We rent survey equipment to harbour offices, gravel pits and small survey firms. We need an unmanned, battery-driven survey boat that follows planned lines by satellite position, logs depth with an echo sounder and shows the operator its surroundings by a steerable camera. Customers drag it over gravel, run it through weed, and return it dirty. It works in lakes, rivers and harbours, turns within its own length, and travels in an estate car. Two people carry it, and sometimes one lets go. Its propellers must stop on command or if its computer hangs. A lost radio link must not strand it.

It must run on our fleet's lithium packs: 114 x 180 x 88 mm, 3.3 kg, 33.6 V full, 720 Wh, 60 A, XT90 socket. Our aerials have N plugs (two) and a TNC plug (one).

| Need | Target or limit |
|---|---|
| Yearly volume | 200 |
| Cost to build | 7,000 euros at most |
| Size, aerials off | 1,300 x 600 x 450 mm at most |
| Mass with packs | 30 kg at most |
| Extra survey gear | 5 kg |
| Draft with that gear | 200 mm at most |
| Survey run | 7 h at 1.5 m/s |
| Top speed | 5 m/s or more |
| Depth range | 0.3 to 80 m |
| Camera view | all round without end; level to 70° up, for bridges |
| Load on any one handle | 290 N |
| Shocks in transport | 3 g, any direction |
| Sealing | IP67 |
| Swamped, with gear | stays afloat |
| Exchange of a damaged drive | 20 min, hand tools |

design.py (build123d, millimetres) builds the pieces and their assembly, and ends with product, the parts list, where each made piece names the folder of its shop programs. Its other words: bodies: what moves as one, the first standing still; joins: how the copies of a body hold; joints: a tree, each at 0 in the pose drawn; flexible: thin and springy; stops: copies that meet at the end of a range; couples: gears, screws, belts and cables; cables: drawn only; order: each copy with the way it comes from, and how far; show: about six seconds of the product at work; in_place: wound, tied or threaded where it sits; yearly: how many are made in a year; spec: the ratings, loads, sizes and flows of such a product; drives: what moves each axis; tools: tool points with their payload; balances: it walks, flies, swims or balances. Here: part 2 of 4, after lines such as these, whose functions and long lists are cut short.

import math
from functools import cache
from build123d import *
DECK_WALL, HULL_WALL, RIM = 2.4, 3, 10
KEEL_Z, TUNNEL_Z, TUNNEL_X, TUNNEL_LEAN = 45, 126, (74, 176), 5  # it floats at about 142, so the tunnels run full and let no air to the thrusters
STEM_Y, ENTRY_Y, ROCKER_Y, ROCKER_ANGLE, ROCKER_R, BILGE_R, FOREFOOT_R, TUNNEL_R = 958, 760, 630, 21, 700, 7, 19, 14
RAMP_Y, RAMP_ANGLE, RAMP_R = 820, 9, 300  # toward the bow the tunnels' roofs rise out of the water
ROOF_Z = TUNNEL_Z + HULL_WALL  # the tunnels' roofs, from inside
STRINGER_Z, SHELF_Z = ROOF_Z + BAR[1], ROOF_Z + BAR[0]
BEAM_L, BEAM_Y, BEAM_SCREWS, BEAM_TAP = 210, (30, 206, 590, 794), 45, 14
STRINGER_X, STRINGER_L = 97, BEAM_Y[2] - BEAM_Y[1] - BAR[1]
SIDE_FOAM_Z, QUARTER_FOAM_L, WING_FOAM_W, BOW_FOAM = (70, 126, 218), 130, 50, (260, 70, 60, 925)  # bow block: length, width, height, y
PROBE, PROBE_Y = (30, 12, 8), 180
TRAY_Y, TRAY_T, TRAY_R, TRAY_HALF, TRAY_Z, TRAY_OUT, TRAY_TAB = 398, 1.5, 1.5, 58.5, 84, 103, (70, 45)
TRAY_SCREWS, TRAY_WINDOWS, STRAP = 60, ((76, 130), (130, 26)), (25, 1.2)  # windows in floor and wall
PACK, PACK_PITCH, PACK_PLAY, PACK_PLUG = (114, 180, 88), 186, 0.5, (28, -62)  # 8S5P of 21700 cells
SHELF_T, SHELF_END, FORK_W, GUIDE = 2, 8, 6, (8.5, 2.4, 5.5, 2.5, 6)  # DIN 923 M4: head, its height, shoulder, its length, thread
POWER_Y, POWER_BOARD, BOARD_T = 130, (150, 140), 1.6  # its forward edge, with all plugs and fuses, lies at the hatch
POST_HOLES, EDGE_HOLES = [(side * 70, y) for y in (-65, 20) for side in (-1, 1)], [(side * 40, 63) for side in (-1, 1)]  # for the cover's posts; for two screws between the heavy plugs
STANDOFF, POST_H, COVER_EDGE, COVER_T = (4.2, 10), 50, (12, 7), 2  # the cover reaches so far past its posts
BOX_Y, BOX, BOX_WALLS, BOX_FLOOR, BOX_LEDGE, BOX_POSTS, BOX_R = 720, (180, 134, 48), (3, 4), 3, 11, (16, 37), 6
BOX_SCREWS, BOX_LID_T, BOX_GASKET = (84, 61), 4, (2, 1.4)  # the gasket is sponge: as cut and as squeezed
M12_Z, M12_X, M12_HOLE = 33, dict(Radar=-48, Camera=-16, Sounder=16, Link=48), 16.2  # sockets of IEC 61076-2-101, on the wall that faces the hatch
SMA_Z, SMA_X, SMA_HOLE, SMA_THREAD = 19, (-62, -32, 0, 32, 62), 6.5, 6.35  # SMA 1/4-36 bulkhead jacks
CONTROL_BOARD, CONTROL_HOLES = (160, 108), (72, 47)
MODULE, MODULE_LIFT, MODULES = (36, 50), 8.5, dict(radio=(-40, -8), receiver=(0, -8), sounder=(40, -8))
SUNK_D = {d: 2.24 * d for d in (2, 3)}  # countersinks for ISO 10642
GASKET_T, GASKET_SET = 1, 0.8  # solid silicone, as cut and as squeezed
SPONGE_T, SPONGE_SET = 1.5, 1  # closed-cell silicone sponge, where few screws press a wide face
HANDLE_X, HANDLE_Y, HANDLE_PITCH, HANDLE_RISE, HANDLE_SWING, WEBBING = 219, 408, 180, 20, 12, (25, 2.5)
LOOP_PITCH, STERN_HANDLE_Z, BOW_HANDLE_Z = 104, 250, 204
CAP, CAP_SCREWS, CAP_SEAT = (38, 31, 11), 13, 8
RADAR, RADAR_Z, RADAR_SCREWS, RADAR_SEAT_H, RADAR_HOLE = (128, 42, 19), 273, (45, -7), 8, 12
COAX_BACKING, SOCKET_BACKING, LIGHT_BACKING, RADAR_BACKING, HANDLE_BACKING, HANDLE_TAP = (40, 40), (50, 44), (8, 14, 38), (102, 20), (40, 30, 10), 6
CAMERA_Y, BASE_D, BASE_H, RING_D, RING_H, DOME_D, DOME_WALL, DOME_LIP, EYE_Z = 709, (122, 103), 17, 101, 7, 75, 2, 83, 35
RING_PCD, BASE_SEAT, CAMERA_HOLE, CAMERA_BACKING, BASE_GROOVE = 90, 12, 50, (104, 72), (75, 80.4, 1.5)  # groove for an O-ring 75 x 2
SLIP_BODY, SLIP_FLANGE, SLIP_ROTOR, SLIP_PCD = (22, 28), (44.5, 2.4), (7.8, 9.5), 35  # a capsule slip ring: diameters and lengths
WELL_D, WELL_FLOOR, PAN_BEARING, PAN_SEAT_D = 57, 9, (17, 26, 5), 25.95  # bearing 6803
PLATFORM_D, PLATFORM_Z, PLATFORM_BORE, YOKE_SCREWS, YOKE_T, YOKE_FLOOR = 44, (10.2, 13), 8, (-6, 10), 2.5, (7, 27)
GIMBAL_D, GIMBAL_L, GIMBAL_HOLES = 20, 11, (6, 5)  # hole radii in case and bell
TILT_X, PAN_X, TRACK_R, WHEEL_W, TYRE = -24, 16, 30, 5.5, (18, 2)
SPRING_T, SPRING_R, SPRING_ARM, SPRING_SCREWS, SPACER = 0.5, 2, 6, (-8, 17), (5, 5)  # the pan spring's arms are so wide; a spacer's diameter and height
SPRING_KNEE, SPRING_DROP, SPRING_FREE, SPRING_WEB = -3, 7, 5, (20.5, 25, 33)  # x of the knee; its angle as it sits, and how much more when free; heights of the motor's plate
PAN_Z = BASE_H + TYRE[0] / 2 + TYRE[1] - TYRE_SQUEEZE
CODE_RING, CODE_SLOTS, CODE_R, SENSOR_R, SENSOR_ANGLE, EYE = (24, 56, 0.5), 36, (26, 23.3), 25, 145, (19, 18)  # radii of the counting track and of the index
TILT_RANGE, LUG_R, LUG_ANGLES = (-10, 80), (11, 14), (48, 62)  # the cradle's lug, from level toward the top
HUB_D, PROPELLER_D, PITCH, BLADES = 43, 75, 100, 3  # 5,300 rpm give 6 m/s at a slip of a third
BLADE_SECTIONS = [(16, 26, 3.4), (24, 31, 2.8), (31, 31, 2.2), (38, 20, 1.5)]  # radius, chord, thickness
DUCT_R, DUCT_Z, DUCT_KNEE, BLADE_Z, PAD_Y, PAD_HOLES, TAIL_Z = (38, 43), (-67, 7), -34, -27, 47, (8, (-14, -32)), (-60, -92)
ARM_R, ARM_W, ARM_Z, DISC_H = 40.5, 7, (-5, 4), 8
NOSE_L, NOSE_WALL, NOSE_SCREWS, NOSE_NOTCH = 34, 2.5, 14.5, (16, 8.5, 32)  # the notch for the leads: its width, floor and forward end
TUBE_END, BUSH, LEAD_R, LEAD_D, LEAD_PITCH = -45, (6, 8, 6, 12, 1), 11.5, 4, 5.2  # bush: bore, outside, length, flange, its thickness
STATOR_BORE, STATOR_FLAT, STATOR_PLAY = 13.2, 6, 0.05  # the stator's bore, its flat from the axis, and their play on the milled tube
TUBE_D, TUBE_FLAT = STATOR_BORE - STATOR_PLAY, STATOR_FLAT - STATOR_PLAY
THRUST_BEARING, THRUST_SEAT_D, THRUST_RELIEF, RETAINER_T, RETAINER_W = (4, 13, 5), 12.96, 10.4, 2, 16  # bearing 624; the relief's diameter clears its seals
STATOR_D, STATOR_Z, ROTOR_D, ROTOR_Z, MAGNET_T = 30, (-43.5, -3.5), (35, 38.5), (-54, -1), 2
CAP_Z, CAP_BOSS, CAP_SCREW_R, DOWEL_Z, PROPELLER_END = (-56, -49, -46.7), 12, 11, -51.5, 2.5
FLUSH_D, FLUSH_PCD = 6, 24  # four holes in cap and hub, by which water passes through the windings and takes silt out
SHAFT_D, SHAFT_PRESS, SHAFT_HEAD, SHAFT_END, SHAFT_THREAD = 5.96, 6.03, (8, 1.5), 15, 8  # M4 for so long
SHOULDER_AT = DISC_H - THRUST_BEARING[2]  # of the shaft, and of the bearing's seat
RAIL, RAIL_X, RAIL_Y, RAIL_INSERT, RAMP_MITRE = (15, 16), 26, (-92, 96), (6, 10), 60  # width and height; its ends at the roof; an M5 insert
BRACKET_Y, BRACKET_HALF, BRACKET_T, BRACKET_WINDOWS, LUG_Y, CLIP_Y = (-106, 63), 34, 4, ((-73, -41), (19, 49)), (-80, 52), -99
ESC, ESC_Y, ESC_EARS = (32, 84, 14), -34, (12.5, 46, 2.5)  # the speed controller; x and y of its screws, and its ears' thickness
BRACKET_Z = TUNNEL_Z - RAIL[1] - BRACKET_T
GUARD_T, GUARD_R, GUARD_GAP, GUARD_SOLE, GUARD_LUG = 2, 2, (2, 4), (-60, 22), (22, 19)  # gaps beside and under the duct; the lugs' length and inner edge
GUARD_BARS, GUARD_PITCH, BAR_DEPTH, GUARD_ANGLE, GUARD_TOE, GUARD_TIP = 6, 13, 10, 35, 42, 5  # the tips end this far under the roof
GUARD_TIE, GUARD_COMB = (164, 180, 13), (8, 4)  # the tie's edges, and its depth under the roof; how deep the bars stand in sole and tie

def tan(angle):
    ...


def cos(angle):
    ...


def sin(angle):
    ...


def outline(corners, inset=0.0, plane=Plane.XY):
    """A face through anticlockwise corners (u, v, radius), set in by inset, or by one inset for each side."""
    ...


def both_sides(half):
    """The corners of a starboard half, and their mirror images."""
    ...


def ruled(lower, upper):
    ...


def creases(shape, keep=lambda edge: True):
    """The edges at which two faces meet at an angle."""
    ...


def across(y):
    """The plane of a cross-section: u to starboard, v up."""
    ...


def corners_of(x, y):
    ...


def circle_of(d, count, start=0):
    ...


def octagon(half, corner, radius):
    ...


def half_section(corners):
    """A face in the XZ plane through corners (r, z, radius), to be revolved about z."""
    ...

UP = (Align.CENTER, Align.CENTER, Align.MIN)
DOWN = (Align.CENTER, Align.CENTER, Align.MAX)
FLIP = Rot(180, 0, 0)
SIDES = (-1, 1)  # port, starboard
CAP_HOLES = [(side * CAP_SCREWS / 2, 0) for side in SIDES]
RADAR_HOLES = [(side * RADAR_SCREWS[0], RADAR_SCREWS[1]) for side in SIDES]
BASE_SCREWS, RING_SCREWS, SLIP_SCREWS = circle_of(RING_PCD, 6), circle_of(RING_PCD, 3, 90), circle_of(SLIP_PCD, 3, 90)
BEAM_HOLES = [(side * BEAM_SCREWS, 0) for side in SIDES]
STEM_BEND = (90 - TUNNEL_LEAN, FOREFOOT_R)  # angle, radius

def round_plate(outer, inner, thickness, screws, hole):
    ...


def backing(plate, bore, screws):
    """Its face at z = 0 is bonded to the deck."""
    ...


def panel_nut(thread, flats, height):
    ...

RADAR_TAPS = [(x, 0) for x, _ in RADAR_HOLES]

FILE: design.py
def make_radar_backing():
    return backing(RectangleRounded(*RADAR_BACKING, 5), RADAR_HOLE, RADAR_TAPS)


def make_radar_gasket():
    with BuildPart() as gasket:
        with BuildSketch():
            with Locations((0, RADAR_SCREWS[1])):
                RectangleRounded(2 * RADAR_SCREWS[0] + 20, 24, 5)
                Circle(RADAR_HOLE / 2, mode=Mode.SUBTRACT)
            with Locations(*RADAR_HOLES):
                Circle(3.4 / 2, mode=Mode.SUBTRACT)
        extrude(amount=SPONGE_T)
    return gasket.part


def webbing_ends(pitch):
    """The two flat ends of a handle's strap, which lie under the caps."""
    with BuildSketch() as ends:
        with Locations(*[(side * pitch / 2, 0) for side in SIDES]):
            Rectangle(CAP[0] - 6, WEBBING[0])
            with Locations(*CAP_HOLES):
                Circle(4.5 / 2, mode=Mode.SUBTRACT)
    return ends.sketch


def strap_section(at, way, width_way, width=WEBBING[0]):
    return Plane(at, width_way, way) * Face.make_rect(width, WEBBING[1])


def make_side_handle():
    """A rubber grip on an arched strap: finger ribs on one side of it, a plain sleeve and a rolled hem at its end."""
    arch, sweep_angle, grip, t = 260, 12.5, 10.5, WEBBING[1]
    lean = Pos(0, HANDLE_SWING, HANDLE_RISE) * Rot(-45, 0, 0)
    along = lambda a: Plane(lean * Location(Plane((arch * sin(a), 0, arch * cos(a) - arch), (0, 1, 0), (cos(a), 0, -sin(a)))))
    ribs = [(2.2 * k + da, grip + h, h * cos(45)) for k in range(-1, 6) for da, h in ((-0.75, 0), (-0.35, 1.2), (0.35, 1.2), (0.75, 0))]  # angle, radius, shift outboard
    hem = [(da - sweep_angle, grip + h, 0) for da, h in ((0, 0), (0.4, 1.2), (1.8, 1.2), (2.2, 0))]
    with BuildPart() as handle:
        extrude(webbing_ends(HANDLE_PITCH), amount=t)
        loft([along(a) * Pos(shift, shift) * Face(Wire.make_circle(r)) for a, r, shift in (*hem, (-sweep_angle / 2, grip, 0), *ribs, (sweep_angle, grip, 0))], ruled=True)
        for side in SIDES:
            root = HANDLE_PITCH / 2 - CAP[0] / 2
            loft([strap_section((side * x, 0, t / 2), (1, 0, 0), (0, 1, 0)) for x in (root + 3, root - 1)]
                 + [strap_section(along(side * (sweep_angle - 0.5)).origin, (1, 0, 0), (0, 1, 0), 17)], ruled=True)
    return handle.part


def loop_handle(swing, stand_off, near):
    """A plain grip on a strap whose ends turn outboard from the caps; it hangs in a bow, swung out from the wall by swing."""
    arch, sweep_angle, grip, t = 95, 42, 9, WEBBING[1]
    tip = Vector(arch * sin(sweep_angle), 0, 0)
    plane = Plane((0, -near, stand_off), (1, 0, 0), (0, sin(swing), cos(swing)))
    centre = plane.from_local_coords((0, arch * cos(sweep_angle), 0))
    along = lambda a: Plane(plane.from_local_coords((arch * sin(a), arch * (cos(sweep_angle) - cos(a)), 0)), plane.z_dir, plane.x_dir * cos(a) + plane.y_dir * sin(a))
    edge = LOOP_PITCH / 2 + CAP[0] / 2
    with BuildPart() as handle:
        extrude(webbing_ends(LOOP_PITCH), amount=t)
        revolve(along(-sweep_angle) * Face(Wire.make_circle(grip)), Axis(centre, plane.z_dir), 2 * sweep_angle)
        for side in SIDES:
            out = (side, 0, 0)
            stations = [((edge - 3, 0, t / 2), out, WEBBING[0]), ((edge + 1, 0, t / 2), out, WEBBING[0]), ((edge + 6, 0, 5), (side, 0, 1.5), WEBBING[0] - 1), ((edge + 6, -near / 5, 13), (0, 0, 1), WEBBING[0] - 3),
                        ((tip.X, -near, stand_off), (0, 0, 1), 14)]
            loft([strap_section((side * x, y, z), way, (0, 1, 0), width) for (x, y, z), way, width in stations], ruled=True)
            with Locations(along(side * sweep_angle).origin):
                Sphere(grip - 0.5)
    return handle.part


def make_stern_handle():
    return loop_handle(0, 31, 44)


def make_bow_handle():
    return loop_handle(-66, 36, 0)


def make_handle_gasket():
    with BuildPart() as gasket:
        with BuildSketch():
            RectangleRounded(*CAP[:2], 8)
            with Locations(*CAP_HOLES):
                Circle(4.2 / 2, mode=Mode.SUBTRACT)
        extrude(amount=GASKET_T)
    return gasket.part


def make_handle_cap():
    """It squeezes a strap's end, which leaves toward +x."""
    length, width, height = CAP
    with BuildPart() as cap:
        add(ruled(*(outline(both_sides([(length / 2, -width / 2, 8), (length / 2, width / 2, 8)]), inset, Plane.XY.offset(z)) for inset, z in ((0, 0), (2.5, height)))))
        fillet(cap.edges().group_by(Axis.Z)[-1], 3.5)
        with Locations((3, 0, 0)):
            Box(length, WEBBING[0] + 0.4, WEBBING[1] - 0.3, align=UP, mode=Mode.SUBTRACT)
        with Locations(*[(*point, height) for point in CAP_HOLES]):
            CounterBoreHole(4.5 / 2, 8.4 / 2, height - CAP_SEAT)
    return cap.part


# ======== Camera

def make_camera_gasket():
    return round_plate(BASE_D[0] + 4, CAMERA_BACKING[1], SPONGE_T, BASE_SCREWS, 3.4)


def make_camera_backing():
    """It keeps the deck flat against the gasket between the six screws."""
    return backing(Circle(CAMERA_BACKING[0] / 2), CAMERA_BACKING[1], BASE_SCREWS)


def make_camera_base():
    """It holds the pan bearing; its top is the track on which the pan wheel runs."""
    (groove_in, groove_out, groove), seat_r, shoulder = BASE_GROOVE, PAN_SEAT_D / 2, WELL_FLOOR - PAN_BEARING[2]
    with BuildPart() as base:
        revolve(half_section([(seat_r - 1, 0), (BASE_D[0] / 2, 0), (BASE_D[0] / 2, 1), (BASE_D[1] / 2, BASE_H), (groove_out / 2, BASE_H), (groove_out / 2, BASE_H - groove), (groove_in / 2, BASE_H - groove),
                              (groove_in / 2, BASE_H), (WELL_D / 2, BASE_H), (WELL_D / 2, WELL_FLOOR), (seat_r + 0.4, WELL_FLOOR), (seat_r, WELL_FLOOR - 0.4), (seat_r, shoulder), (seat_r - 1, shoulder)]), Axis.Z)
        with Locations(*[(*point, BASE_H) for point in RING_SCREWS]):
            Hole(3 / 2, 11)
        with Locations(*[(*point, BASE_H) for point in BASE_SCREWS]):
            CounterBoreHole(3.4 / 2, 6.2 / 2, BASE_H - BASE_SEAT)  # the dome's ring covers them
        with Locations(*[(*point, WELL_FLOOR) for point in SLIP_SCREWS]):
            Hole(3 / 2)
    return base.part


def make_slip_ring_case():
    """Its flange lies against the underside of the camera's base, at z = 0."""
    (body, length), (flange, t), bore = SLIP_BODY, SLIP_FLANGE, SLIP_ROTOR[0] + 0.1
    with BuildPart() as case:
        revolve(half_section([(0, -length), (body / 2, -length, 1), (body / 2, -t), (flange / 2, -t), (flange / 2, 0), (bore / 2, 0), (bore / 2, 4 - length), (0, 4 - length)]), Axis.Z)
        with Locations(*SLIP_SCREWS):
            Hole(3.4 / 2, t)
    return case.part


def make_slip_ring_rotor():
    return make_sleeve(SLIP_ROTOR[0], 0, 4.1 - SLIP_BODY[1], SLIP_ROTOR[1])


def make_dome_ring():
    with BuildPart() as ring:
        revolve(half_section([(DOME_LIP / 2 + 0.2, 0), (RING_D / 2, 0), (RING_D / 2, RING_H, 2), (DOME_D / 2 + 0.2, RING_H), (DOME_D / 2 + 0.2, DOME_WALL), (DOME_LIP / 2 + 0.2, DOME_WALL)]), Axis.Z)
        with Locations(*[(*point, RING_H) for point in RING_SCREWS]):
            CounterSinkHole(3.4 / 2, SUNK_D[3] / 2, counter_sink_angle=90)
    return ring.part


def make_dome():
    r, skirt = DOME_D / 2, EYE_Z - BASE_H
    with BuildPart() as dome:
        Cylinder(DOME_LIP / 2, DOME_WALL, align=UP)
        for radius, mode in ((r, Mode.ADD), (r - DOME_WALL, Mode.SUBTRACT)):
            with BuildSketch(Plane.XZ):
                with BuildLine():
                    Polyline((0, skirt + radius), (0, 0), (radius, 0), (radius, skirt))
                    RadiusArc((radius, skirt), (0, skirt + radius), -radius)
                make_face()
            revolve(axis=Axis.Z, mode=mode)
    return dome.part


CLIP_GROOVE, CLIP_WALL = (16.2, 1.1), 1.7  # the groove of DIN 471 17 x 1, for a spiral ring without lugs
CLIP_Z = WELL_FLOOR - PAN_BEARING[2] - CLIP_GROOVE[1]
JOURNAL_D = PAN_BEARING[0] + 0.01
CASE_HOLES = [(side * GIMBAL_HOLES[0], 0) for side in SIDES]
YOKE_HOLES, SPRING_HOLES = ([(x, side * y) for side in SIDES] for x, y in (YOKE_SCREWS, SPRING_SCREWS))


def make_pan_platform():
    journal, groove, (low, top) = JOURNAL_D / 2, CLIP_GROOVE[0] / 2, PLATFORM_Z
    with BuildPart() as platform:
        revolve(half_section([(PLATFORM_BORE / 2, 1), (journal - 0.4, 1), (journal, 1.4), (journal, CLIP_Z), (groove, CLIP_Z), (groove, CLIP_Z + CLIP_GROOVE[1]), (journal, CLIP_Z + CLIP_GROOVE[1]),
                              (journal, WELL_FLOOR), (journal + 1.2, WELL_FLOOR), (journal + 1.2, low), (PLATFORM_D / 2, low), (PLATFORM_D / 2, top), (PLATFORM_BORE / 2, top)]), Axis.Z)
        with Locations(*[(*point, top) for point in YOKE_HOLES + SPRING_HOLES]):
            Hole(2 / 2)
    return platform.part


def make_code_ring():
    """The pan sensor counts its slots, and finds the bow by its one index hole; its inner edge keeps the bearing in its seat."""
    with BuildPart() as ring:
        with BuildSketch():
            Circle(CODE_RING[1] / 2)
            Circle(CODE_RING[0] / 2, mode=Mode.SUBTRACT)
            with PolarLocations(CODE_R[0], CODE_SLOTS):
                Rectangle(2.2, 2.2, mode=Mode.SUBTRACT)
            with PolarLocations(CODE_R[1], 1, SENSOR_ANGLE):
                Circle(0.8, mode=Mode.SUBTRACT)
        extrude(amount=CODE_RING[2])
    return ring.part


def sector(inner, outer, start, end):
    """A piece of a ring, between two angles."""
    at = lambda r, angle: (r * cos(angle), r * sin(angle))
    with BuildSketch() as piece:
        with BuildLine():
            for r in (inner, outer):
                ThreePointArc(at(r, start), at(r, (start + end) / 2), at(r, end))
            for angle in (start, end):
                Line(at(inner, angle), at(outer, angle))
        make_face()
    return piece.face()


def make_camera_yoke():
    """A floor with a cheek for the tilt motor, and a tongue for the pan sensor. The ends of a notch in the cheek stop the cradle's lug."""
    floor, (reach, width) = PLATFORM_Z[1], YOKE_FLOOR
    with BuildPart() as yoke:
        with BuildSketch(Plane.XY.offset(floor)):
            Circle(PLATFORM_D / 2)
            with Locations((reach, 0)):
                Rectangle(PLATFORM_D, width, align=(Align.MAX, Align.CENTER), mode=Mode.INTERSECT)  # the pan spring's arms pass on both sides
            with Locations((TILT_X - YOKE_T, 0)):
                Rectangle(12, 16, align=(Align.MIN, Align.CENTER))
            with PolarLocations(SENSOR_R - 3, 1, SENSOR_ANGLE):
                Rectangle(11, 7)
            with PolarLocations(SENSOR_R, 1, SENSOR_ANGLE):
                Circle(1, mode=Mode.SUBTRACT)  # for the sensor's lead
            Circle(PLATFORM_BORE / 2, mode=Mode.SUBTRACT)
            with Locations(*YOKE_HOLES):
                Circle(2.4 / 2, mode=Mode.SUBTRACT)
        extrude(amount=YOKE_T)
        with BuildSketch(Plane.YZ.offset(TILT_X - YOKE_T)):
            add(outline(both_sides([(8, floor), (GIMBAL_D / 2, EYE_Z, 12), (GIMBAL_D / 2 - 1, EYE_Z + 9, 6)])))
            with Locations((0, EYE_Z)):
                Circle(LUG_R[1])
                add(sector(LUG_R[0] - 0.5, LUG_R[1] + 1, LUG_ANGLES[0] + TILT_RANGE[0], LUG_ANGLES[1] + TILT_RANGE[1]), mode=Mode.SUBTRACT)
                with Locations(*CASE_HOLES):
                    Circle(2.4 / 2, mode=Mode.SUBTRACT)
            with Locations((0, floor + YOKE_T + 4)):
                Circle(2, mode=Mode.SUBTRACT)  # for the motor's lead
        extrude(amount=YOKE_T)
    return yoke.part


SPRING_Z = PLATFORM_Z[1] + SPACER[1]
SPRING_TAIL, SPRING_HEEL = SPRING_SCREWS[0] - 4, SPRING_Z - (PAN_X - SPRING_KNEE) * tan(SPRING_DROP)  # x of the arms' ends; z of the corner under the motor's plate
SPRING_HALF = (SPRING_SCREWS[1] - SPRING_ARM / 2, SPRING_SCREWS[1] + SPRING_ARM / 2)  # an arm's inner and outer edge


def spring_outline(tail, web, shoulder, top):
    """Two arms and the motor's plate between them: u runs along the arms, v across."""
    inner, outer = SPRING_HALF
    half = [(web, inner, 1), (tail, inner, 1.5), (tail, outer, 1.5), (shoulder, outer, 3), (top, GIMBAL_D / 2 - 1, 3)]
    return outline([*reversed(half), *((u, -v, r) for u, v, r in half)])


def make_pan_spring():
    """A forked leaf that carries the pan motor. Free, its tyre would lie 2.9 below the track: so it presses with about 4 N, which set and wear of the tyre hardly change."""
    t, r, (web, shoulder, top) = SPRING_T, SPRING_R, SPRING_WEB
    knee, heel = (SPRING_KNEE + t * tan(SPRING_DROP / 2), SPRING_Z + t), (PAN_X - t, SPRING_HEEL + t * tan(45 + SPRING_DROP / 2))
    side = [(SPRING_TAIL, SPRING_Z), (SPRING_KNEE, SPRING_Z, r), (PAN_X, SPRING_HEEL, r + t), (PAN_X, top), (PAN_X - t, top), (*heel, r), (*knee, r + t), (SPRING_TAIL, SPRING_Z + t)]
    with BuildPart() as leaf:
        extrude(outline(side, plane=Plane.XZ), amount=SPRING_HALF[1], both=True)
        extrude(Plane((0, 0, 0), (0, 0, 1), (-1, 0, 0)) * spring_outline(0, web, shoulder, top), amount=2 * PAN_X, both=True, mode=Mode.INTERSECT)
        extrude(spring_outline(SPRING_TAIL, PAN_X - 2 * r, 2 * PAN_X, 3 * PAN_X), amount=top, dir=(0, 0, 1), mode=Mode.INTERSECT)
        with Locations(*[(*point, SPRING_Z + t) for point in SPRING_HOLES]):
            Hole(2.4 / 2, t)
        with Locations(Plane.YZ.offset(PAN_X) * Pos(0, PAN_Z)):
            with Locations(*CASE_HOLES):
                Hole(2.4 / 2, t)
    return leaf.part


def make_pan_sensor():
    with BuildPart() as sensor:
        Box(4.4, 5, 2, align=DOWN)
    return sensor.part


def make_gimbal_case():
    with BuildPart() as case:
        revolve(half_section([(0, 0), (GIMBAL_D / 2, 0), (GIMBAL_D / 2, 3.6), (7.6, 3.6), (7.6, 7.2), (1.55, 7.2), (1.55, 2), (0, 2)]), Axis.Z)
        with Locations(*CASE_HOLES):
            Cylinder(2 / 2, 3.4, align=UP, mode=Mode.SUBTRACT)
    return case.part


def make_gimbal_bell():
    with BuildPart() as bell:
        revolve(half_section([(0, 2.05), (1.5, 2.05), (1.5, 7.4), (8, 7.4), (8, 3.9), (GIMBAL_D / 2, 3.9), (GIMBAL_D / 2, GIMBAL_L, 0.6), (0, GIMBAL_L)]), Axis.Z)
        with Locations(*[(side * GIMBAL_HOLES[1], 0, GIMBAL_L) for side in SIDES]):
            Cylinder(2 / 2, 3.6, align=DOWN, mode=Mode.SUBTRACT)
    return bell.part


TYRE_Z, WHEEL_D, WHEEL_GROOVE = TRACK_R - PAN_X - GIMBAL_L, TYRE[0] + 2, 2
BELL_HOLES = [(side * GIMBAL_HOLES[1], 0) for side in SIDES]


def make_pan_wheel():
    rim, root, low, high = WHEEL_D / 2, TYRE[0] / 2, TYRE_Z - WHEEL_GROOVE / 2, TYRE_Z + WHEEL_GROOVE / 2
    with BuildPart() as wheel:
        revolve(half_section([(0, 0), (rim, 0), (rim, low), (root, low), (root, high), (rim, high), (rim, WHEEL_W - 0.3), (rim - 0.3, WHEEL_W), (0, WHEEL_W)]), Axis.Z)
        with Locations(*[(*point, WHEEL_W) for point in BELL_HOLES]):
            CounterSinkHole(2.4 / 2, SUNK_D[2] / 2, counter_sink_angle=90)
    return wheel.part


CRADLE_X, EYE_BACK, EYE_SCREWS = TILT_X + GIMBAL_L, -10, 6


def make_camera_cradle():
    """An angle between the tilt motor's bell and the camera's back; the origin is where the axes cross."""
    with BuildPart() as cradle:
        with BuildSketch(Plane.YZ.offset(CRADLE_X)):
            Circle(EYE[0] / 2)
            with Locations((EYE_BACK - YOKE_T, 0)):
                Rectangle(-EYE_BACK + YOKE_T, EYE[0], align=(Align.MIN, Align.CENTER))
            add(sector(EYE[0] / 2 - 1, LUG_R[1], *LUG_ANGLES))
        extrude(amount=3)
        extrude(Plane.YZ.offset(CRADLE_X) * sector(*LUG_R, *LUG_ANGLES), amount=GIMBAL_L + YOKE_T, dir=(-1, 0, 0))  # the lug reaches over the motor
        with Locations((CRADLE_X, EYE_BACK, 0)):
            Box(EYE[0] / 2 - CRADLE_X, YOKE_T, EYE[0], align=(Align.MIN, Align.MAX, Align.CENTER))
        with Locations(Plane.YZ.offset(CRADLE_X + 3)):
            with Locations(*BELL_HOLES):
                CounterSinkHole(2.4 / 2, SUNK_D[2] / 2, 3, counter_sink_angle=90)
        with Locations(across(EYE_BACK - YOKE_T)):
            with Locations(*[(side * EYE_SCREWS, 0) for side in SIDES]):
                Hole(2.4 / 2, YOKE_T)
    return cradle.part


def make_camera_module():
    with BuildPart() as module:
        with BuildSketch(across(EYE_BACK)):
            RectangleRounded(EYE[0], EYE[0], 2)
        extrude(amount=-EYE[1])
        with BuildSketch(across(EYE_BACK + EYE[1])):
            Circle(7)
        extrude(amount=-10)
        with Locations((0, EYE_BACK + EYE[1] + 19, 0)):
            Sphere(10.5, mode=Mode.SUBTRACT)
        with Locations(across(EYE_BACK)):
            with Locations(*[(side * EYE_SCREWS, 0) for side in SIDES]):
                Hole(2 / 2, 4)
    return module.part


def make_circlip():
    # Its two turns are drawn as one split ring
    with BuildPart() as clip:
        with BuildSketch():
            Circle(CLIP_GROOVE[0] / 2 + CLIP_WALL)
            Circle(CLIP_GROOVE[0] / 2, mode=Mode.SUBTRACT)
            Rectangle(2, 12, align=(Align.CENTER, Align.MIN), mode=Mode.SUBTRACT)
        extrude(amount=1)
    return clip.part


# ======== Thrusters

ARMS = [Rot(0, 0, 45 + 90 * k) * Pos(0, 0, sum(ARM_Z) / 2) * Rot(0, 90, 0) for k in range(4)]  # z points out along each arm
ARM_SCREW_R = DUCT_R[1] - 0.15
NOSE_HOLES, CAP_TAPS, FLUSH_HOLES = circle_of(2 * NOSE_SCREWS, 2), circle_of(2 * CAP_SCREW_R, 2, 90), circle_of(FLUSH_PCD, 4, 45)
PAD_SEATS = [Pos(side * PAD_HOLES[0], PAD_Y, z) * Rot(-90, 0, 0) for z in PAD_HOLES[1] for side in SIDES]
NOSE_SEAT = DISC_H + 5


def ogive(radius, z, length):
    """Half the section of a round-tipped cone whose flank is a quarter of an ellipse."""
    with BuildSketch(Plane.XZ) as cone:
        with BuildLine():
            Polyline((0, z + length), (0, z), (radius, z))
            EllipticalCenterArc((0, z), radius, length, start_angle=0, arc_size=90)
        make_face()
    return cone.sketch


def moulded_duct():
    """A foil ring with four ribbed mounting posts, seats for the base's arms, and the tail cone on four fins."""
    (inner, outer), (trailing, leading), (throat, tip), post = DUCT_R, DUCT_Z, TAIL_Z, 4
    with BuildPart() as duct:
        revolve(half_section([(inner + 0.3, trailing, 0.6), (inner + 2.6, trailing, 0.6), (outer, DUCT_KNEE, 100), (outer, leading, 1.2), (inner + 2, leading, 1.2), (inner + 1.1, -1, 12), (inner, throat)]), Axis.Z)
        with BuildPart():
            with BuildSketch(across(PAD_Y)):
                with Locations(*[(side * PAD_HOLES[0], z) for z in PAD_HOLES[1] for side in SIDES]):
                    Circle(post)
            extrude(amount=9, taper=-1.5)
            Cylinder(inner + 1.8, 120, mode=Mode.SUBTRACT)
        fillet(creases(duct.part, lambda e: inner + 2 < e.center().Y < PAD_Y - 1 and trailing + 5 < e.center().Z < 0), 1.5)
        with BuildPart():
            with BuildSketch(across(PAD_Y - 1)):
                with Locations((0, sum(PAD_HOLES[1]) / 2)):
                    span = PAD_HOLES[1][0] - PAD_HOLES[1][1]
                    Rectangle(2 * PAD_HOLES[0] + 2.2, span + 2.2)
                    Rectangle(2 * PAD_HOLES[0] - 2.2, span - 2.2, mode=Mode.SUBTRACT)
            extrude(amount=8)
            Cylinder(inner + 1.8, 120, mode=Mode.SUBTRACT)
        with BuildSketch(Plane.XY.offset(trailing + 1)):
            with PolarLocations((HUB_D / 2 + inner) / 2, 4, 45):
                Rectangle(inner - HUB_D / 2 + 3, 2.4)
        extrude(amount=throat - trailing - 1)
        for wall, mode in ((0, Mode.ADD), (2.5, Mode.SUBTRACT)):
            revolve(half_section([(0, throat), (0, tip + wall), (HUB_D / 2 - 3 - wall, tip + wall, 16 - wall), (HUB_D / 2 - wall, throat)]), Axis.Z, mode=mode)
        with BuildSketch(Plane.XY.offset(ARM_Z[0])):
            with PolarLocations(ARM_R + 0.05 - 5, 4, 45):
                Rectangle(10, ARM_W + 0.2)
        extrude(amount=20, taper=-0.6, mode=Mode.SUBTRACT)
        with Locations(*[arm * Pos(0, 0, ARM_SCREW_R) for arm in ARMS]):
            Cylinder(6 / 2, 1, align=UP, mode=Mode.SUBTRACT)
        with Locations(*PAD_SEATS):
            Hole(4 / 2, 5)
    return duct.part


def make_duct():
    with BuildPart() as duct:
        add(moulded_duct())
        with Locations(*[arm * Pos(0, 0, ARM_SCREW_R) for arm in ARMS]):
            Hole(3.2 / 2, 4)
    return duct.part


def make_thruster_base():
    """A disc with four swept arms, the seat of the thrust bearing, and the tube that carries stator and bush."""
    r, rim = HUB_D / 2, DISC_H + RETAINER_T - 0.3  # the nose cone bears on the retainer, and not on this rim
    with BuildPart() as base:
        revolve(half_section([(0, TUBE_END), (TUBE_D / 2 - 0.5, TUBE_END), (TUBE_D / 2, TUBE_END + 0.5), (TUBE_D / 2, STATOR_Z[1]), (8, STATOR_Z[1]), (8, 0), (r, 0), (r, rim), (r - 1.8, rim), (r - 1.8, DISC_H), (0, DISC_H)]), Axis.Z)
        with Locations((TUBE_FLAT, 0, STATOR_Z[1])):
            Box(3, TUBE_D, -TUBE_END, align=(Align.MIN, Align.CENTER, Align.MAX), mode=Mode.SUBTRACT)
        for arm in ARMS:
            root, tip = arm * Pos(sum(ARM_Z) / 2 - DISC_H / 2, 0, r - 1.5), arm * Pos(0, 0, ARM_R - 5)
            loft([place * Face(Wire([Edge.make_ellipse(chord / 2, thickness / 2)])) for place, chord, thickness in ((root, DISC_H - 0.4, 5), (tip, ARM_Z[1] - ARM_Z[0] - 0.4, 6))])
        with Locations(*[arm * Pos(0, 0, ARM_R) for arm in ARMS]):
            Box(ARM_Z[1] - ARM_Z[0], ARM_W, 6, align=DOWN)
            Hole(2.3 / 2, 9)
        with Locations((0, 0, DISC_H)):
            CounterBoreHole(BUSH[1] / 2, THRUST_SEAT_D / 2, THRUST_BEARING[2])
            Hole(THRUST_RELIEF / 2, THRUST_BEARING[2] + 1)
            Cone(THRUST_SEAT_D / 2, THRUST_SEAT_D / 2 + 0.3, 0.3, align=DOWN, mode=Mode.SUBTRACT)
            with Locations(*NOSE_HOLES):
                Hole(4 / 2, DISC_H)
        with BuildSketch():
            with PolarLocations(LEAD_R, 1, 90):
                SlotCenterToCenter(2 * LEAD_PITCH, LEAD_D + 0.8, rotation=90)  # for the three phase leads
        extrude(amount=DISC_H, mode=Mode.SUBTRACT)
    return base.part


def make_thrust_outer_ring():
    """With its two seals, which stand back from its faces."""
    (_, outside, width), seal = THRUST_BEARING, THRUST_RELIEF / 2
    with BuildPart() as ring:
        revolve(half_section([(3.5, 0.3), (seal, 0.3), (seal, 0), (outside / 2, 0), (outside / 2, width), (seal, width), (seal, width - 0.3), (3.5, width - 0.3)]), Axis.Z)
    return ring.part


def make_bearing_retainer():
    """Under the nose cone's two screws; it takes the propeller's thrust from the bearing's outer ring."""
    with BuildPart() as retainer:
        with BuildSketch():
            SlotOverall(2 * NOSE_SCREWS + 9, RETAINER_W)
            Circle(THRUST_RELIEF / 2, mode=Mode.SUBTRACT)
            with Locations(*NOSE_HOLES):
                Circle(3.4 / 2, mode=Mode.SUBTRACT)
        extrude(amount=RETAINER_T)
    return retainer.part


def make_nose_cone():
    """Two screws hold it, and its posts clamp the retainer. Its notch is open aft, so that it comes off past the leads, and bares the shaft's nut."""
    r, foot, (width, floor, end) = HUB_D / 2, DISC_H + RETAINER_T, NOSE_NOTCH
    with BuildPart() as nose:
        revolve(ogive(r, foot, NOSE_L), Axis.Z)
        with BuildPart(mode=Mode.SUBTRACT):
            revolve(ogive(r - NOSE_WALL, foot, NOSE_L - NOSE_WALL), Axis.Z)
            with Locations(*[(*point, foot) for point in NOSE_HOLES]):
                Cylinder(5.2, NOSE_L, align=UP, mode=Mode.SUBTRACT)
        revolve(half_section([(r - 4, DISC_H + 0.3), (r - 2.3, DISC_H + 0.3), (r - 2, DISC_H + 0.6), (r - 2, foot), (r - 1, foot), (r - 1, foot + 2), (r - 4, foot + 2)]), Axis.Z)  # spigot
        with Locations((0, 0, foot)):
            Box(HUB_D, RETAINER_W + 0.6, RETAINER_T, align=DOWN, mode=Mode.SUBTRACT)
        with Locations(*[(*point, foot + NOSE_L) for point in NOSE_HOLES]):
            CounterBoreHole(3.4 / 2, 6.2 / 2, foot + NOSE_L - NOSE_SEAT)
        extrude(outline([(-width / 2, 0), (width / 2, 0), (width / 2, end, 3), (-width / 2, end, 3)], plane=across(floor)), amount=r, dir=(0, 1, 0), mode=Mode.SUBTRACT)
    return nose.part


def make_stator():
    """Nine wound teeth under an epoxy coat."""
    low, high = STATOR_Z
    with BuildPart() as stator:
        with BuildSketch(Plane.XY.offset(low)):
            Circle(STATOR_D / 2)
            with PolarLocations(STATOR_D / 2, 9, 70):
                Rectangle(12, 1.2, mode=Mode.SUBTRACT)
            with BuildSketch(mode=Mode.SUBTRACT):
                Circle(STATOR_BORE / 2)
                with Locations((STATOR_FLAT, 0)):
                    Rectangle(3, STATOR_BORE, align=(Align.MIN, Align.CENTER), mode=Mode.SUBTRACT)
        extrude(amount=high - low)
        with Locations((0, 0, (low + high) / 2)):
            with PolarLocations(LEAD_R, 9, 90):
                Box(5, 5, high - low + 5)
    return stator.part


def make_rotor_ring():
    (inner, outer), (low, high) = ROTOR_D, ROTOR_Z
    with BuildPart() as rotor:
        with BuildSketch(Plane.XY.offset(STATOR_Z[0])):
            Circle(inner / 2)
            Circle(inner / 2 - MAGNET_T, mode=Mode.SUBTRACT)
            with PolarLocations(inner / 2, 12):
                Rectangle(3 * MAGNET_T, 1.6, mode=Mode.SUBTRACT)
        extrude(amount=STATOR_Z[1] - STATOR_Z[0])
        revolve(half_section([(inner / 2, low), (outer / 2, low), (outer / 2, high), (inner / 2, high)]), Axis.Z)
        with Locations(Plane.YZ.offset(outer / 2)):
            with Locations((0, DOWEL_Z)):
                Cylinder(2 / 2, 6, mode=Mode.SUBTRACT)
    return rotor.part


CAP_SPIGOT = ROTOR_D[0] - 0.05


def make_rotor_cap():
    """It closes the rotor and holds the shaft; its boss stays clear of the bush, which takes no thrust."""
    (aft, inner, boss), bore, rim, spigot = CAP_Z, BUSH[0] / 2, ROTOR_D[1] / 2, CAP_SPIGOT / 2
    with BuildPart() as cap:
        revolve(half_section([(bore + 0.3, aft), (rim - 0.5, aft), (rim, aft + 0.5), (rim, ROTOR_Z[0]), (spigot, ROTOR_Z[0]), (spigot, inner - 0.5), (spigot - 0.5, inner),
                              (CAP_BOSS / 2, inner), (CAP_BOSS / 2, boss), (bore, boss), (bore, aft + 0.3)]), Axis.Z)
        with Locations(*[(*point, inner) for point in CAP_TAPS]):
            Hole(3 / 2)
        with Locations(*[(*point, inner) for point in FLUSH_HOLES]):
            Hole(FLUSH_D / 2)
        with Locations(Plane.YZ.offset(spigot)):
            with Locations((0, DOWEL_Z)):
                Hole(2 / 2, 5)
    return cap.part


def make_propeller_shaft():
    """A lock nut clamps the thrust bearing's inner ring against its shoulder; with the nut off, the rotor draws out aft."""
    aft, head, r, neck = CAP_Z[0], SHAFT_HEAD[0] / 2, SHAFT_D / 2, THRUST_BEARING[0] / 2
    with BuildPart() as shaft:
        revolve(half_section([(0, aft - SHAFT_HEAD[1]), (head, aft - SHAFT_HEAD[1]), (head, aft), (SHAFT_PRESS / 2, aft), (SHAFT_PRESS / 2, CAP_Z[2] - 1), (r, CAP_Z[2] - 0.5), (r, SHOULDER_AT - 0.2),
                              (r - 0.2, SHOULDER_AT), (neck, SHOULDER_AT), (neck, SHAFT_END - 0.4), (neck - 0.4, SHAFT_END), (0, SHAFT_END)]), Axis.Z)
    return shaft.part

@cache
def make_left_propeller():
    """Three twisted blades on a hub that slips over the rotor."""
    aft = CAP_Z[0] - PROPELLER_END
    with BuildPart() as screw:
        for k in range(BLADES):
            sections = []
            for radius, chord, thickness in BLADE_SECTIONS:
                angle = -math.degrees(math.atan(PITCH / (2 * math.pi * radius)))
                plane = Plane((radius, 0, BLADE_Z), (0, cos(angle), sin(angle)), (1, 0, 0))
                sections.append(Rot(0, 0, 60 + 360 * k / BLADES) * (plane * Face(Wire([Edge.make_ellipse(chord / 2, thickness / 2)]))))
            add(Solid.make_loft([section.outer_wire() for section in sections]))
        Cylinder(PROPELLER_D / 2, 120, mode=Mode.INTERSECT)
        with Locations((0, 0, aft)):
            Cylinder(HUB_D / 2, ROTOR_Z[1] - 0.5 - aft, align=UP)
            Cylinder(SHAFT_HEAD[0] / 2 + 0.3, PROPELLER_END, align=UP, mode=Mode.SUBTRACT)
            with Locations(*FLUSH_HOLES):
                Cylinder(FLUSH_D / 2, PROPELLER_END, align=UP, mode=Mode.SUBTRACT)
        with Locations((0, 0, CAP_Z[0])):
            Cylinder(ROTOR_D[1] / 2 + 0.15, -CAP_Z[0], align=UP, mode=Mode.SUBTRACT)
        with Locations(*[Pos(*point, aft) * FLIP for point in CAP_TAPS]):
            CounterSinkHole(3.4 / 2, SUNK_D[3] / 2, PROPELLER_END, counter_sink_angle=90)
    return screw.part


def make_right_propeller():
    with BuildPart() as screw:
        mirror(make_left_propeller(), Plane.YZ)
    return screw.part


def make_bush():
    bore, seat, length, flange, t = BUSH
    outside = seat + 0.06  # as sold, oversize for an H7 seat
    with BuildPart() as bush:
        revolve(half_section([(bore / 2, t - length), (outside / 2 - 0.3, t - length), (outside / 2, t - length + 0.5), (outside / 2, 0), (flange / 2, 0), (flange / 2, t), (bore / 2, t)]), Axis.Z)
    return bush.part


CLIP_D, CLIP_REACH, CLIP_T = 12, 14, 1.2
ESC_HOLES = corners_of(*ESC_EARS[:2])
BRACKET_PAD = [(side * PAD_HOLES[0], z) for z in PAD_HOLES[1] for side in SIDES]
BRACKET_HOLES = [(side * RAIL_X, y) for side in SIDES for y in LUG_Y]
BRACKET_TAPS = [*((x, y + ESC_Y) for x, y in ESC_HOLES), (CLIP_REACH, CLIP_Y)]


def make_speed_controller():
    """Potted, and cooled by the water between the rails. The 12 mm cable is moulded into its aft face, the three phase leads into its forward one."""
    width, length, height = ESC
    with BuildPart() as unit:
        Box(width, length, height, align=UP)
        with BuildSketch():
            with Locations(*[(side * ESC_EARS[0], 0) for side in SIDES]):
                SlotOverall(2 * ESC_EARS[1] + 7, 7, rotation=90)
            with Locations(*ESC_HOLES):
                Circle(3.4 / 2, mode=Mode.SUBTRACT)
        extrude(amount=ESC_EARS[2])
        with Locations((0, 0, height)):
            with GridLocations(5, 0, 6, 1):
                Box(2.4, length - 16, 2, align=DOWN, mode=Mode.SUBTRACT)
    return unit.part


def make_thruster_bracket():
    """The duct hangs under it, and the speed controller lies on it. Flat in x and y, with y as along the boat from the thruster's base."""
    (aft, fore), half = BRACKET_Y, BRACKET_HALF
    with BuildPart() as bracket:
        with BuildSketch():
            add(outline(both_sides([(CLIP_REACH + 6, aft, 4), (half, aft + 18, 14), (half, fore, 6)])))
            for start, end in BRACKET_WINDOWS:  # one wets the controller's underside, the other passes the phase leads
                with Locations((0, (start + end) / 2)):
                    RectangleRounded(ESC[0] - 4, end - start, 6, mode=Mode.SUBTRACT)
            with Locations(*BRACKET_HOLES):
                Circle(5.5 / 2, mode=Mode.SUBTRACT)
        extrude(amount=BRACKET_T)
        with Locations(*[(*point, BRACKET_T) for point in BRACKET_PAD]):
            CounterSinkHole(3.4 / 2, SUNK_D[3] / 2, counter_sink_angle=90)
        with Locations(*[(*point, BRACKET_T) for point in BRACKET_TAPS]):
            Hole(3 / 2)
    return bracket.part


# The weed guard is a welded cage that hangs on the bracket's four screws and touches duct, hull and ground nowhere. z = 0 is the bracket's underside, y as on the bracket
GUARD_HALF = DUCT_R[1] + GUARD_GAP[0]
SOLE_Z, TIE_Z = -PAD_Y - DUCT_R[1] - GUARD_GAP[1] - GUARD_T, TUNNEL_Z - GUARD_TIE[2] - BRACKET_Z  # their undersides
CHEEK_Z = (SOLE_Z + GUARD_T + GUARD_R, -GUARD_T - GUARD_R)  # between its bends
BAR_X = [(k - (GUARD_BARS - 1) / 2) * GUARD_PITCH for k in range(GUARD_BARS)]
COMB_W = GUARD_T + 0.1


def on_ramp(z, behind=0):
    """y and z of a point so far behind the bars' leading edge."""
    return GUARD_TOE + (z - SOLE_Z) / tan(GUARD_ANGLE) - behind / sin(GUARD_ANGLE), z


def guard_cheek():
    """A side of the cage, in y and z: open beside the duct, and slotted as finely as the bars ahead of it."""
    (low, high), top, lip, rail = CHEEK_Z, TIE_Z + GUARD_T + 1.5, DUCT_Z[1], 7
    aft, fore, slot = LUG_Y[0] - GUARD_LUG[0] / 2, LUG_Y[1] + GUARD_LUG[0] / 2, GUARD_PITCH - GUARD_T
    with BuildSketch() as cheek:
        add(outline([(GUARD_SOLE[0] - 2, low), (*on_ramp(low, 1), 10), (*on_ramp(top, 1), 1.5), (fore + 22, top, 8), (fore + 5, high, 4), (aft, high), (aft, high - 12, 8)]))
        add(outline([(GUARD_SOLE[0] + rail, low + rail, 5), (lip - rail - 2, low + rail, 5), (lip - rail - 2, high - rail - 2, 5), (aft + rail + 2, high - rail - 2, 5)]), mode=Mode.SUBTRACT)
        for k in range(6):
            z = low + 6 + k * (slot + 3.5)
            start = lip if z + slot < high - rail else fore + 20
            add(outline([(start, z, 3), (*on_ramp(z, rail + 1), 3), (*on_ramp(z + slot, rail + 1), 1.5), (start, z + slot, 3)]), mode=Mode.SUBTRACT)
    return cheek.sketch


def guard_sole():
    """The starboard half of the flat between the cheeks, with a slot for each bar."""
    aft, fore = GUARD_SOLE
    with BuildSketch() as sole:
        add(outline([(0, aft), (GUARD_HALF - GUARD_R, aft), (GUARD_HALF - GUARD_R, fore), (0, fore)]))
        with Locations(*[(x, fore) for x in BAR_X]):
            Rectangle(COMB_W, 2 * GUARD_COMB[0], mode=Mode.SUBTRACT)
        with Locations((0, (aft - 4) / 2 - 2)):
            RectangleRounded(2 * GUARD_HALF - 24, -aft - 20, 6, mode=Mode.SUBTRACT)
    return sole.sketch


def guard_lug(y):
    """A starboard lug, from its inner edge to its bend."""
    length, inner = GUARD_LUG
    with BuildSketch() as lug:
        add(outline([(inner, y - length / 2, 5), (GUARD_HALF - GUARD_R, y - length / 2), (GUARD_HALF - GUARD_R, y + length / 2), (inner, y + length / 2, 5)]))
        with Locations((RAIL_X, y)):
            Circle(5.5 / 2, mode=Mode.SUBTRACT)
    return lug.sketch


@cache
def make_right_weed_guard():
    """Half of the cage's cradle: half a sole under the duct, a cheek, and two lugs."""
    x, t, r = GUARD_HALF - GUARD_R, GUARD_T, GUARD_R
    with BuildPart() as guard:
        extrude(Plane.YZ.offset(GUARD_HALF) * guard_cheek(), amount=t, dir=(1, 0, 0))
        extrude(across(GUARD_SOLE[0]) * Pos(x, CHEEK_Z[0]) * sector(r, r + t, -90, 0), amount=GUARD_SOLE[1] - GUARD_SOLE[0], dir=(0, 1, 0))
        for y in LUG_Y:
            extrude(across(y) * Pos(x, CHEEK_Z[1]) * sector(r, r + t, 0, 90), amount=GUARD_LUG[0] / 2, both=True)
            extrude(guard_lug(y), amount=t, dir=(0, 0, -1))
        extrude(Pos(0, 0, SOLE_Z) * guard_sole(), amount=t, dir=(0, 0, 1))
    return guard.part


def make_left_weed_guard():
    with BuildPart() as guard:
        mirror(make_right_weed_guard(), Plane.YZ)
    return guard.part


def make_guard_bar():
    """It stands edge-on to the flow, from behind the weed ramp down into a slot of the sole. Flat: x is forward, y is up."""
    tip, root = TUNNEL_Z - GUARD_TIP - BRACKET_Z, GUARD_SOLE[1] - GUARD_COMB[0]
    with BuildPart() as bar:
        with BuildSketch():
            add(outline([(root, SOLE_Z), (*on_ramp(SOLE_Z), 30), (*on_ramp(tip), 0.5), on_ramp(tip, BAR_DEPTH), (*on_ramp(SOLE_Z + BAR_DEPTH, BAR_DEPTH), 20), (root, SOLE_Z + BAR_DEPTH, 5)]))
            with Locations((GUARD_TIE[1] - GUARD_COMB[1], TIE_Z)):
                Rectangle(2 * BAR_DEPTH, COMB_W, align=(Align.MAX, Align.MIN), mode=Mode.SUBTRACT)
        extrude(amount=GUARD_T)
    return bar.part


def make_guard_tie():
    """A comb from cheek to cheek, which holds the bars' heads from behind."""
    aft, fore, _ = GUARD_TIE
    with BuildPart() as tie:
        with BuildSketch():
            add(outline(both_sides([(GUARD_HALF, aft), (GUARD_HALF, fore)])))
            with Locations(*[(x, fore) for x in BAR_X]):
                Rectangle(COMB_W, 2 * GUARD_COMB[1], mode=Mode.SUBTRACT)
        extrude(amount=GUARD_T)
    return tie.part


# ======== Chassis, batteries and electronics

TRAY_HOLES, STRAP_HOLES = corners_of(STRINGER_X, TRAY_SCREWS), [(side * STRINGER_X, 0) for side in SIDES]
TRAY_L, TRAY_FLOOR = PACK[1] + 2 * (PACK_PLAY - TRAY_R), TRAY_Z - STRINGER_Z


def make_battery_tray():
    """A hat section that hangs between the stringers, with a tab bent up at each end of its pack."""
    t, r, floor, (tab_w, tab_h) = TRAY_T, TRAY_R, TRAY_FLOOR, TRAY_TAB
    section = both_sides([(TRAY_HALF + t, floor, r + t), (TRAY_HALF + t, 0, r), (TRAY_OUT, 0), (TRAY_OUT, t), (TRAY_HALF, t, r + t), (TRAY_HALF, floor + t, r)])
    end = TRAY_L / 2 + r
    tab = [(end - 10, floor), (end + t, floor, r + t), (end + t, floor + tab_h), (end, floor + tab_h), (end, floor + t, r), (end - 10, floor + t)]
    with BuildPart() as tray:
        extrude(outline(tab, plane=Plane.YZ), amount=tab_w / 2, both=True)
        mirror(about=Plane.XZ)
        extrude(outline(section, plane=Plane.XZ), amount=TRAY_L / 2, both=True)
        with BuildSketch():
            with Locations(*TRAY_HOLES, *STRAP_HOLES):
                Circle(4.5 / 2)
            RectangleRounded(*TRAY_WINDOWS[0], 10)
        extrude(amount=STRINGER_Z, both=True, mode=Mode.SUBTRACT)
        with BuildSketch(Plane.YZ):
            with Locations((0, (floor + t) / 2)):
                RectangleRounded(*TRAY_WINDOWS[1], 10)
        extrude(amount=TRAY_OUT, both=True, mode=Mode.SUBTRACT)
    return tray.part


def make_battery():
    width, length, height = PACK
    with BuildPart() as pack:
        Box(width, length, height, align=UP)
        fillet(pack.edges(), 4)
        with Locations((0, 50, height)):
            Box(70, 36, 12, align=DOWN, mode=Mode.SUBTRACT)
            Box(70, 10, 4, align=DOWN)  # lifting bar
        with Locations((*PACK_PLUG, height)):
            Box(22, 11, 14, align=UP)
    return pack.part


def make_battery_strap():
    """Webbing whose two ends are screwed to the stringers through eyelets; z = 0 is the tray's flange."""
    (width, t), top = STRAP, TRAY_FLOOR + PACK[2]
    line = lambda up: both_sides([(TRAY_OUT, up), (STRINGER_X - 8 + up * 0.4, up), (PACK[0] / 2 - 2 + up * 0.4, top + up)])
    with BuildPart() as strap:
        extrude(outline([*line(t), *reversed(line(0))], plane=Plane.XZ), amount=width / 2, both=True)
        with Locations(*[(*point, t) for point in STRAP_HOLES]):
            Hole(4.5 / 2)
    return strap.part


def make_strap_buckle():
    """The cam buckle that draws a strap tight, and opens it to let the pack out; it lies on the pack."""
    width, t = STRAP
    with BuildPart() as buckle:
        Box(40, width + 8, 9, align=UP)
        fillet(buckle.edges().filter_by(Axis.Y).group_by(Axis.Z)[-1], 4)
        Box(40, width, t, align=UP, mode=Mode.SUBTRACT)
    return buckle.part


def shelf(half, window, near, far, holes, hole_d):
    """A plate on two beams. Two screws inside the hatch's opening hold its near end; its far end slides by two forks under shoulder screws."""
    with BuildPart() as plate:
        with BuildSketch():
            add(outline(both_sides(half)))
            RectangleRounded(*window, 12, mode=Mode.SUBTRACT)
            with Locations(*BEAM_HOLES):
                with Locations((0, near)):
                    Circle(4.5 / 2, mode=Mode.SUBTRACT)
                with Locations((0, far + math.copysign(SHELF_END, far))):
                    SlotCenterToCenter(2 * SHELF_END, FORK_W, rotation=90, mode=Mode.SUBTRACT)
            with Locations(*holes):
                Circle(hole_d / 2, mode=Mode.SUBTRACT)
        extrude(amount=SHELF_T)
    return plate.part


POWER_HOLES = POST_HOLES + EDGE_HOLES


def make_power_shelf():
    (far, near), x = (y - POWER_Y for y in BEAM_Y[:2]), POWER_BOARD[0] / 2 + 3
    neck = BEAM_SCREWS + 12
    return shelf([(neck, far - SHELF_END, 6), (x, -POWER_BOARD[1] / 2 - 3, 8), (x, POST_HOLES[-1][1] + 8, 8), (neck, near + SHELF_END, 8)], (100, 108), near, far, POWER_HOLES, STANDOFF[0])


def make_control_shelf():
    (near, far), neck, x = (y - BOX_Y for y in BEAM_Y[2:]), BEAM_SCREWS + 10, BOX_SCREWS[0] + 7
    half = [(neck, near - SHELF_END, 8), (neck, -BOX[1] / 2 - 25, 10), (x, -BOX[1] / 2, 8), (x, far + SHELF_END, 8)]
    return shelf(half, (140, 110), near, far, corners_of(*BOX_SCREWS), 4.5)


def make_drip_cover():
    """It keeps what drips from the deck's fittings off relays and converter, and ends short of the fuses and plugs."""
    (x, aft), (_, fore) = POST_HOLES[1], POST_HOLES[-1]
    with BuildPart() as cover:
        with BuildSketch():
            with Locations((0, (aft + fore) / 2)):
                RectangleRounded(2 * (x + COVER_EDGE[0]), fore - aft + 2 * COVER_EDGE[1], 8)
            with Locations(*POST_HOLES):
                Circle(3.4 / 2, mode=Mode.SUBTRACT)
        extrude(amount=COVER_T)
    return cover.part


def board(size, corner, holes):
    with BuildPart() as pcb:
        with BuildSketch():
            add(outline(octagon((size[0] / 2, size[1] / 2), corner, 0)))
            with Locations(*holes):
                Circle(3.2 / 2, mode=Mode.SUBTRACT)
        extrude(amount=BOARD_T)
    return pcb.part


def make_power_board():
    return board(POWER_BOARD, 3, POWER_HOLES)


def make_control_board():
    return board(CONTROL_BOARD, 4, corners_of(*CONTROL_HOLES))


def make_module():
    """A shielded card on two rows of pins."""
    with BuildPart() as card:
        with Locations(*[(side * (MODULE[0] / 2 - 3), 0) for side in SIDES]):
            Box(2.5, 15.2, MODULE_LIFT, align=UP)
        with Locations((0, 0, MODULE_LIFT)):
            Box(*MODULE, BOARD_T, align=UP)
            Box(MODULE[0] - 8, MODULE[1] - 20, BOARD_T + 3, align=UP)
    return card.part


BOX_ROOM = (BOX[0] / 2 - BOX_WALLS[0], BOX[1] / 2 - BOX_WALLS[1])
BOX_POCKETS = [(octagon(BOX_ROOM, BOX_POSTS[0], 8), BOX_LEDGE), (octagon(BOX_ROOM, BOX_POSTS[1], 8), BOX_FLOOR)]  # outline, floor
BOX_OUTLINE = both_sides([(BOX[0] / 2, -BOX[1] / 2, BOX_R), (BOX[0] / 2, BOX[1] / 2, BOX_R)])
M12_SEATS = {name: Pos(x, -BOX_ROOM[1], M12_Z) * Rot(90, 0, 0) for name, x in M12_X.items()}  # on the wall's inner face; z points out of the box
SMA_SEATS = [Pos(x, -BOX_ROOM[1], SMA_Z) * Rot(90, 0, 0) for x in SMA_X]
BOX_HOLES = [(M12_SEATS.values(), M12_HOLE), (SMA_SEATS, SMA_HOLE)]


def make_control_box():
    with BuildPart() as box:
        extrude(outline(BOX_OUTLINE), amount=BOX[2])
        for pocket, floor in BOX_POCKETS:
            extrude(outline(pocket, plane=Plane.XY.offset(floor)), amount=BOX[2], mode=Mode.SUBTRACT)
        with Locations(*[(*point, BOX[2]) for point in corners_of(*BOX_SCREWS)]):
            Hole(3 / 2, 9)
        with Locations(*[(*point, BOX_LEDGE) for point in corners_of(*CONTROL_HOLES)]):
            Cylinder(3 / 2, 7, align=DOWN, mode=Mode.SUBTRACT)
        with Locations(*corners_of(*BOX_SCREWS)):
            Cylinder(4 / 2, 11, align=UP, mode=Mode.SUBTRACT)
        for places, d in BOX_HOLES:
            with Locations(*places):
                Cylinder(d / 2, BOX_WALLS[1], align=UP, mode=Mode.SUBTRACT)
    return box.part


def box_cover(thickness, open_):
    with BuildPart() as cover:
        with BuildSketch():
            add(outline(BOX_OUTLINE))
            if open_:
                add(outline(BOX_POCKETS[0][0], 1), mode=Mode.SUBTRACT)
            with Locations(*corners_of(*BOX_SCREWS)):
                Circle(3.4 / 2, mode=Mode.SUBTRACT)
        extrude(amount=thickness)
    return cover.part


def make_box_lid():
    return box_cover(BOX_LID_T, False)


def make_box_gasket():
    return box_cover(BOX_GASKET[0], True)


M12_TAIL, M12_FACE, M12_PLUG = 9, 10, (8.5, 55)  # the socket behind and before its seat; the plug's thread and length
SMA_TAIL, SMA_FACE, SMA_PLUG = 9, 12, (4.5, 20)


def make_m12_socket():
    with BuildPart() as socket:
        revolve(half_section([(0, -M12_TAIL), (8, -M12_TAIL), (8, -3), (10, -3), (10, 0), (8, 0), (8, M12_FACE), (6, M12_FACE), (6, 1), (0, 1)]), Axis.Z)
    return socket.part


def make_m12_plug():
    """z = 0 is the shoulder of its threaded ring."""
    reach, end = M12_PLUG[0], M12_PLUG[1] - M12_PLUG[0]
    with BuildPart() as plug:
        revolve(half_section([(0, -reach), (6, -reach), (6, 0), (10, 0, 1), (10, 12, 1), (8.5, 12), (8.5, 14), (9.5, 14), (9.5, end - 12, 2), (7, end - 10), (7, end, 2), (0, end)]), Axis.Z)
    return plug.part


def make_sma_jack():
    with BuildPart() as jack:
        revolve(half_section([(0, -SMA_TAIL), (2.5, -SMA_TAIL), (2.5, -2), (4.5, -2), (4.5, 0), (SMA_THREAD / 2, 0), (SMA_THREAD / 2, SMA_FACE), (0, SMA_FACE)]), Axis.Z)
    return jack.part


def make_sma_plug():
    """z = 0 is the face that meets the jack."""
    reach, length = SMA_PLUG
    with BuildPart() as plug:
        revolve(half_section([(0, 0), (SMA_THREAD / 2, 0), (SMA_THREAD / 2, -reach), (4.5, -reach), (4.5, 4, 0.5), (2.5, 4), (2.5, length - reach), (0, length - reach)]), Axis.Z)
    return plug.part


def make_cable_clip(screw=4):
    """A P-clip; its screw is at the origin, its loop toward -x."""
    r = CLIP_D / 2 + CLIP_T
    with BuildPart() as clip:
        with BuildSketch(Plane.XZ):
            with Locations((-CLIP_REACH, r)):
                Circle(r)
            with Locations((-CLIP_REACH, 0)):
                Rectangle(CLIP_REACH + 5, 2 * CLIP_T, align=(Align.MIN, Align.MIN))
            with Locations((-CLIP_REACH, r)):
                Circle(CLIP_D / 2, mode=Mode.SUBTRACT)
        extrude(amount=5, both=True)
        Cylinder(screw / 2 + 0.2, 10, mode=Mode.SUBTRACT)
    return clip.part


# ======== Standard parts

def make_button_screw(d, length):
    """ISO 7380"""
    head, height, key = 1.9 * d, 0.55 * d, {3: 2, 4: 2.5, 5: 3}[d]
    with BuildPart() as screw:
        with BuildSketch(Plane.XZ):
            with BuildLine():
                Polyline((0.39 * d, height), (0, height), (0, -length), (0.38 * d, -length), (d / 2, 0.12 * d - length), (d / 2, 0), (head / 2, 0), (head / 2, 0.08 * d))
                RadiusArc((head / 2, 0.08 * d), (0.39 * d, height), -d)
            make_face()
        revolve(axis=Axis.Z)
        with BuildSketch(Plane.XY.offset(height)):
            RegularPolygon(key / 2, 6, major_radius=False)
        extrude(amount=-0.35 * d, mode=Mode.SUBTRACT)
    return screw.part


def make_countersunk_screw(d, length):
    """ISO 10642"""
    with BuildPart() as screw:
        revolve(half_section([(0, -length), (0.4 * d, -length), (d / 2, 0.1 * d - length), (d / 2, -0.62 * d), (1.12 * d, 0), (0, 0)]), Axis.Z)
        with BuildSketch():
            RegularPolygon(d / 3, 6, major_radius=False)
        extrude(amount=-0.4 * d, mode=Mode.SUBTRACT)
    return screw.part


def make_pan_screw(d, length, head, height, point=0.3):
    """ISO 7045, or a tapping screw with a point."""
    with BuildPart() as screw:
        revolve(half_section([(0, -length), (d / 2 - min(point, 0.4 * d), -length), (d / 2, point - length), (d / 2, 0), (head / 2, 0), (head / 2, height, height / 2), (0, height)]), Axis.Z)
        with Locations((0, 0, height)):
            Box(head / 2, d / 5, height, mode=Mode.SUBTRACT)
            Box(d / 5, head / 2, height, mode=Mode.SUBTRACT)
    return screw.part


def make_guide_screw():
    """DIN 923 M4; z = 0 is the face of its shoulder."""
    head, height, shoulder, length, thread_l = GUIDE
    with BuildPart() as screw:
        revolve(half_section([(0, -thread_l), (1.6, -thread_l), (2, 0.4 - thread_l), (2, 0), (shoulder / 2, 0), (shoulder / 2, length), (head / 2, length), (head / 2, length + height, 0.6), (0, length + height)]), Axis.Z)
        with Locations((0, 0, length + height)):
            Box(head, 1, 1.2, align=DOWN, mode=Mode.SUBTRACT)
    return screw.part


def make_lock_nut():
    """ISO 10511 M4"""
    with BuildPart() as nut:
        add(panel_nut(4, 7, 3.2))
        revolve(half_section([(2, 3.2), (3.3, 3.2), (2.8, 5), (2, 5)]), Axis.Z)
    return nut.part


def make_sleeve(outside, bore, low, high):
    """An insert, a dowel, a flat ring or a bearing's ring."""
    with BuildPart() as sleeve:
        revolve(half_section([(bore / 2, low), (outside / 2, low), (outside / 2, high), (bore / 2, high)]), Axis.Z)
    return sleeve.part


def make_o_ring(bore, cord):
    with BuildPart() as ring:
        Torus((bore + cord) / 2, cord / 2)
    return ring.part


def make_cover_post():
    with BuildPart() as post:
        add(panel_nut(3, 5.5, POST_H))
        with Locations((0, 0, POST_H - 8)):
            Cylinder(3 / 2, POST_H - 8 + 6, align=DOWN)
    return post.part


# ======== Places

TRAYS = [Pos(0, TRAY_Y + end * PACK_PITCH / 2, STRINGER_Z) for end in SIDES]
PACKS = [place * Pos(0, 0, TRAY_FLOOR + TRAY_T) for place in TRAYS]
BEAMS = [Pos(0, y, ROOF_Z) for y in BEAM_Y]
POWER_SHELF, CONTROL_SHELF = Pos(0, POWER_Y, SHELF_Z), Pos(0, BOX_Y, SHELF_Z)
POWER_AT = POWER_SHELF * Pos(0, 0, STANDOFF[1])
BOX_AT = CONTROL_SHELF * Pos(0, 0, SHELF_T)
CONTROL_AT = BOX_AT * Pos(0, 0, BOX_LEDGE)
M12_AT, SMA_AT = {name: BOX_AT * place for name, place in M12_SEATS.items()}, [BOX_AT * place for place in SMA_SEATS]
CLIPS = [TRAYS[0] * Pos(side * STRINGER_X, TRAY_SCREWS, TRAY_T) * Rot(0, 0, 90 + 90 * side) for side in SIDES]
FOREFOOT_Y = STEM_Y - (TUNNEL_Z - KEEL_Z) * tan(TUNNEL_LEAN) - FOREFOOT_R * tan(STEM_BEND[0] / 2)
BOW_FOAM_AT = Pos(0, BOW_FOAM[3], TUNNEL_Z + (BOW_FOAM[3] - RAMP_Y) * tan(RAMP_ANGLE)) * Rot(RAMP_ANGLE, 0, 0) * Pos(0, 0, HULL_WALL)
PROBE_AT = Pos(0, PROBE_Y, KEEL_Z + HULL_WALL)
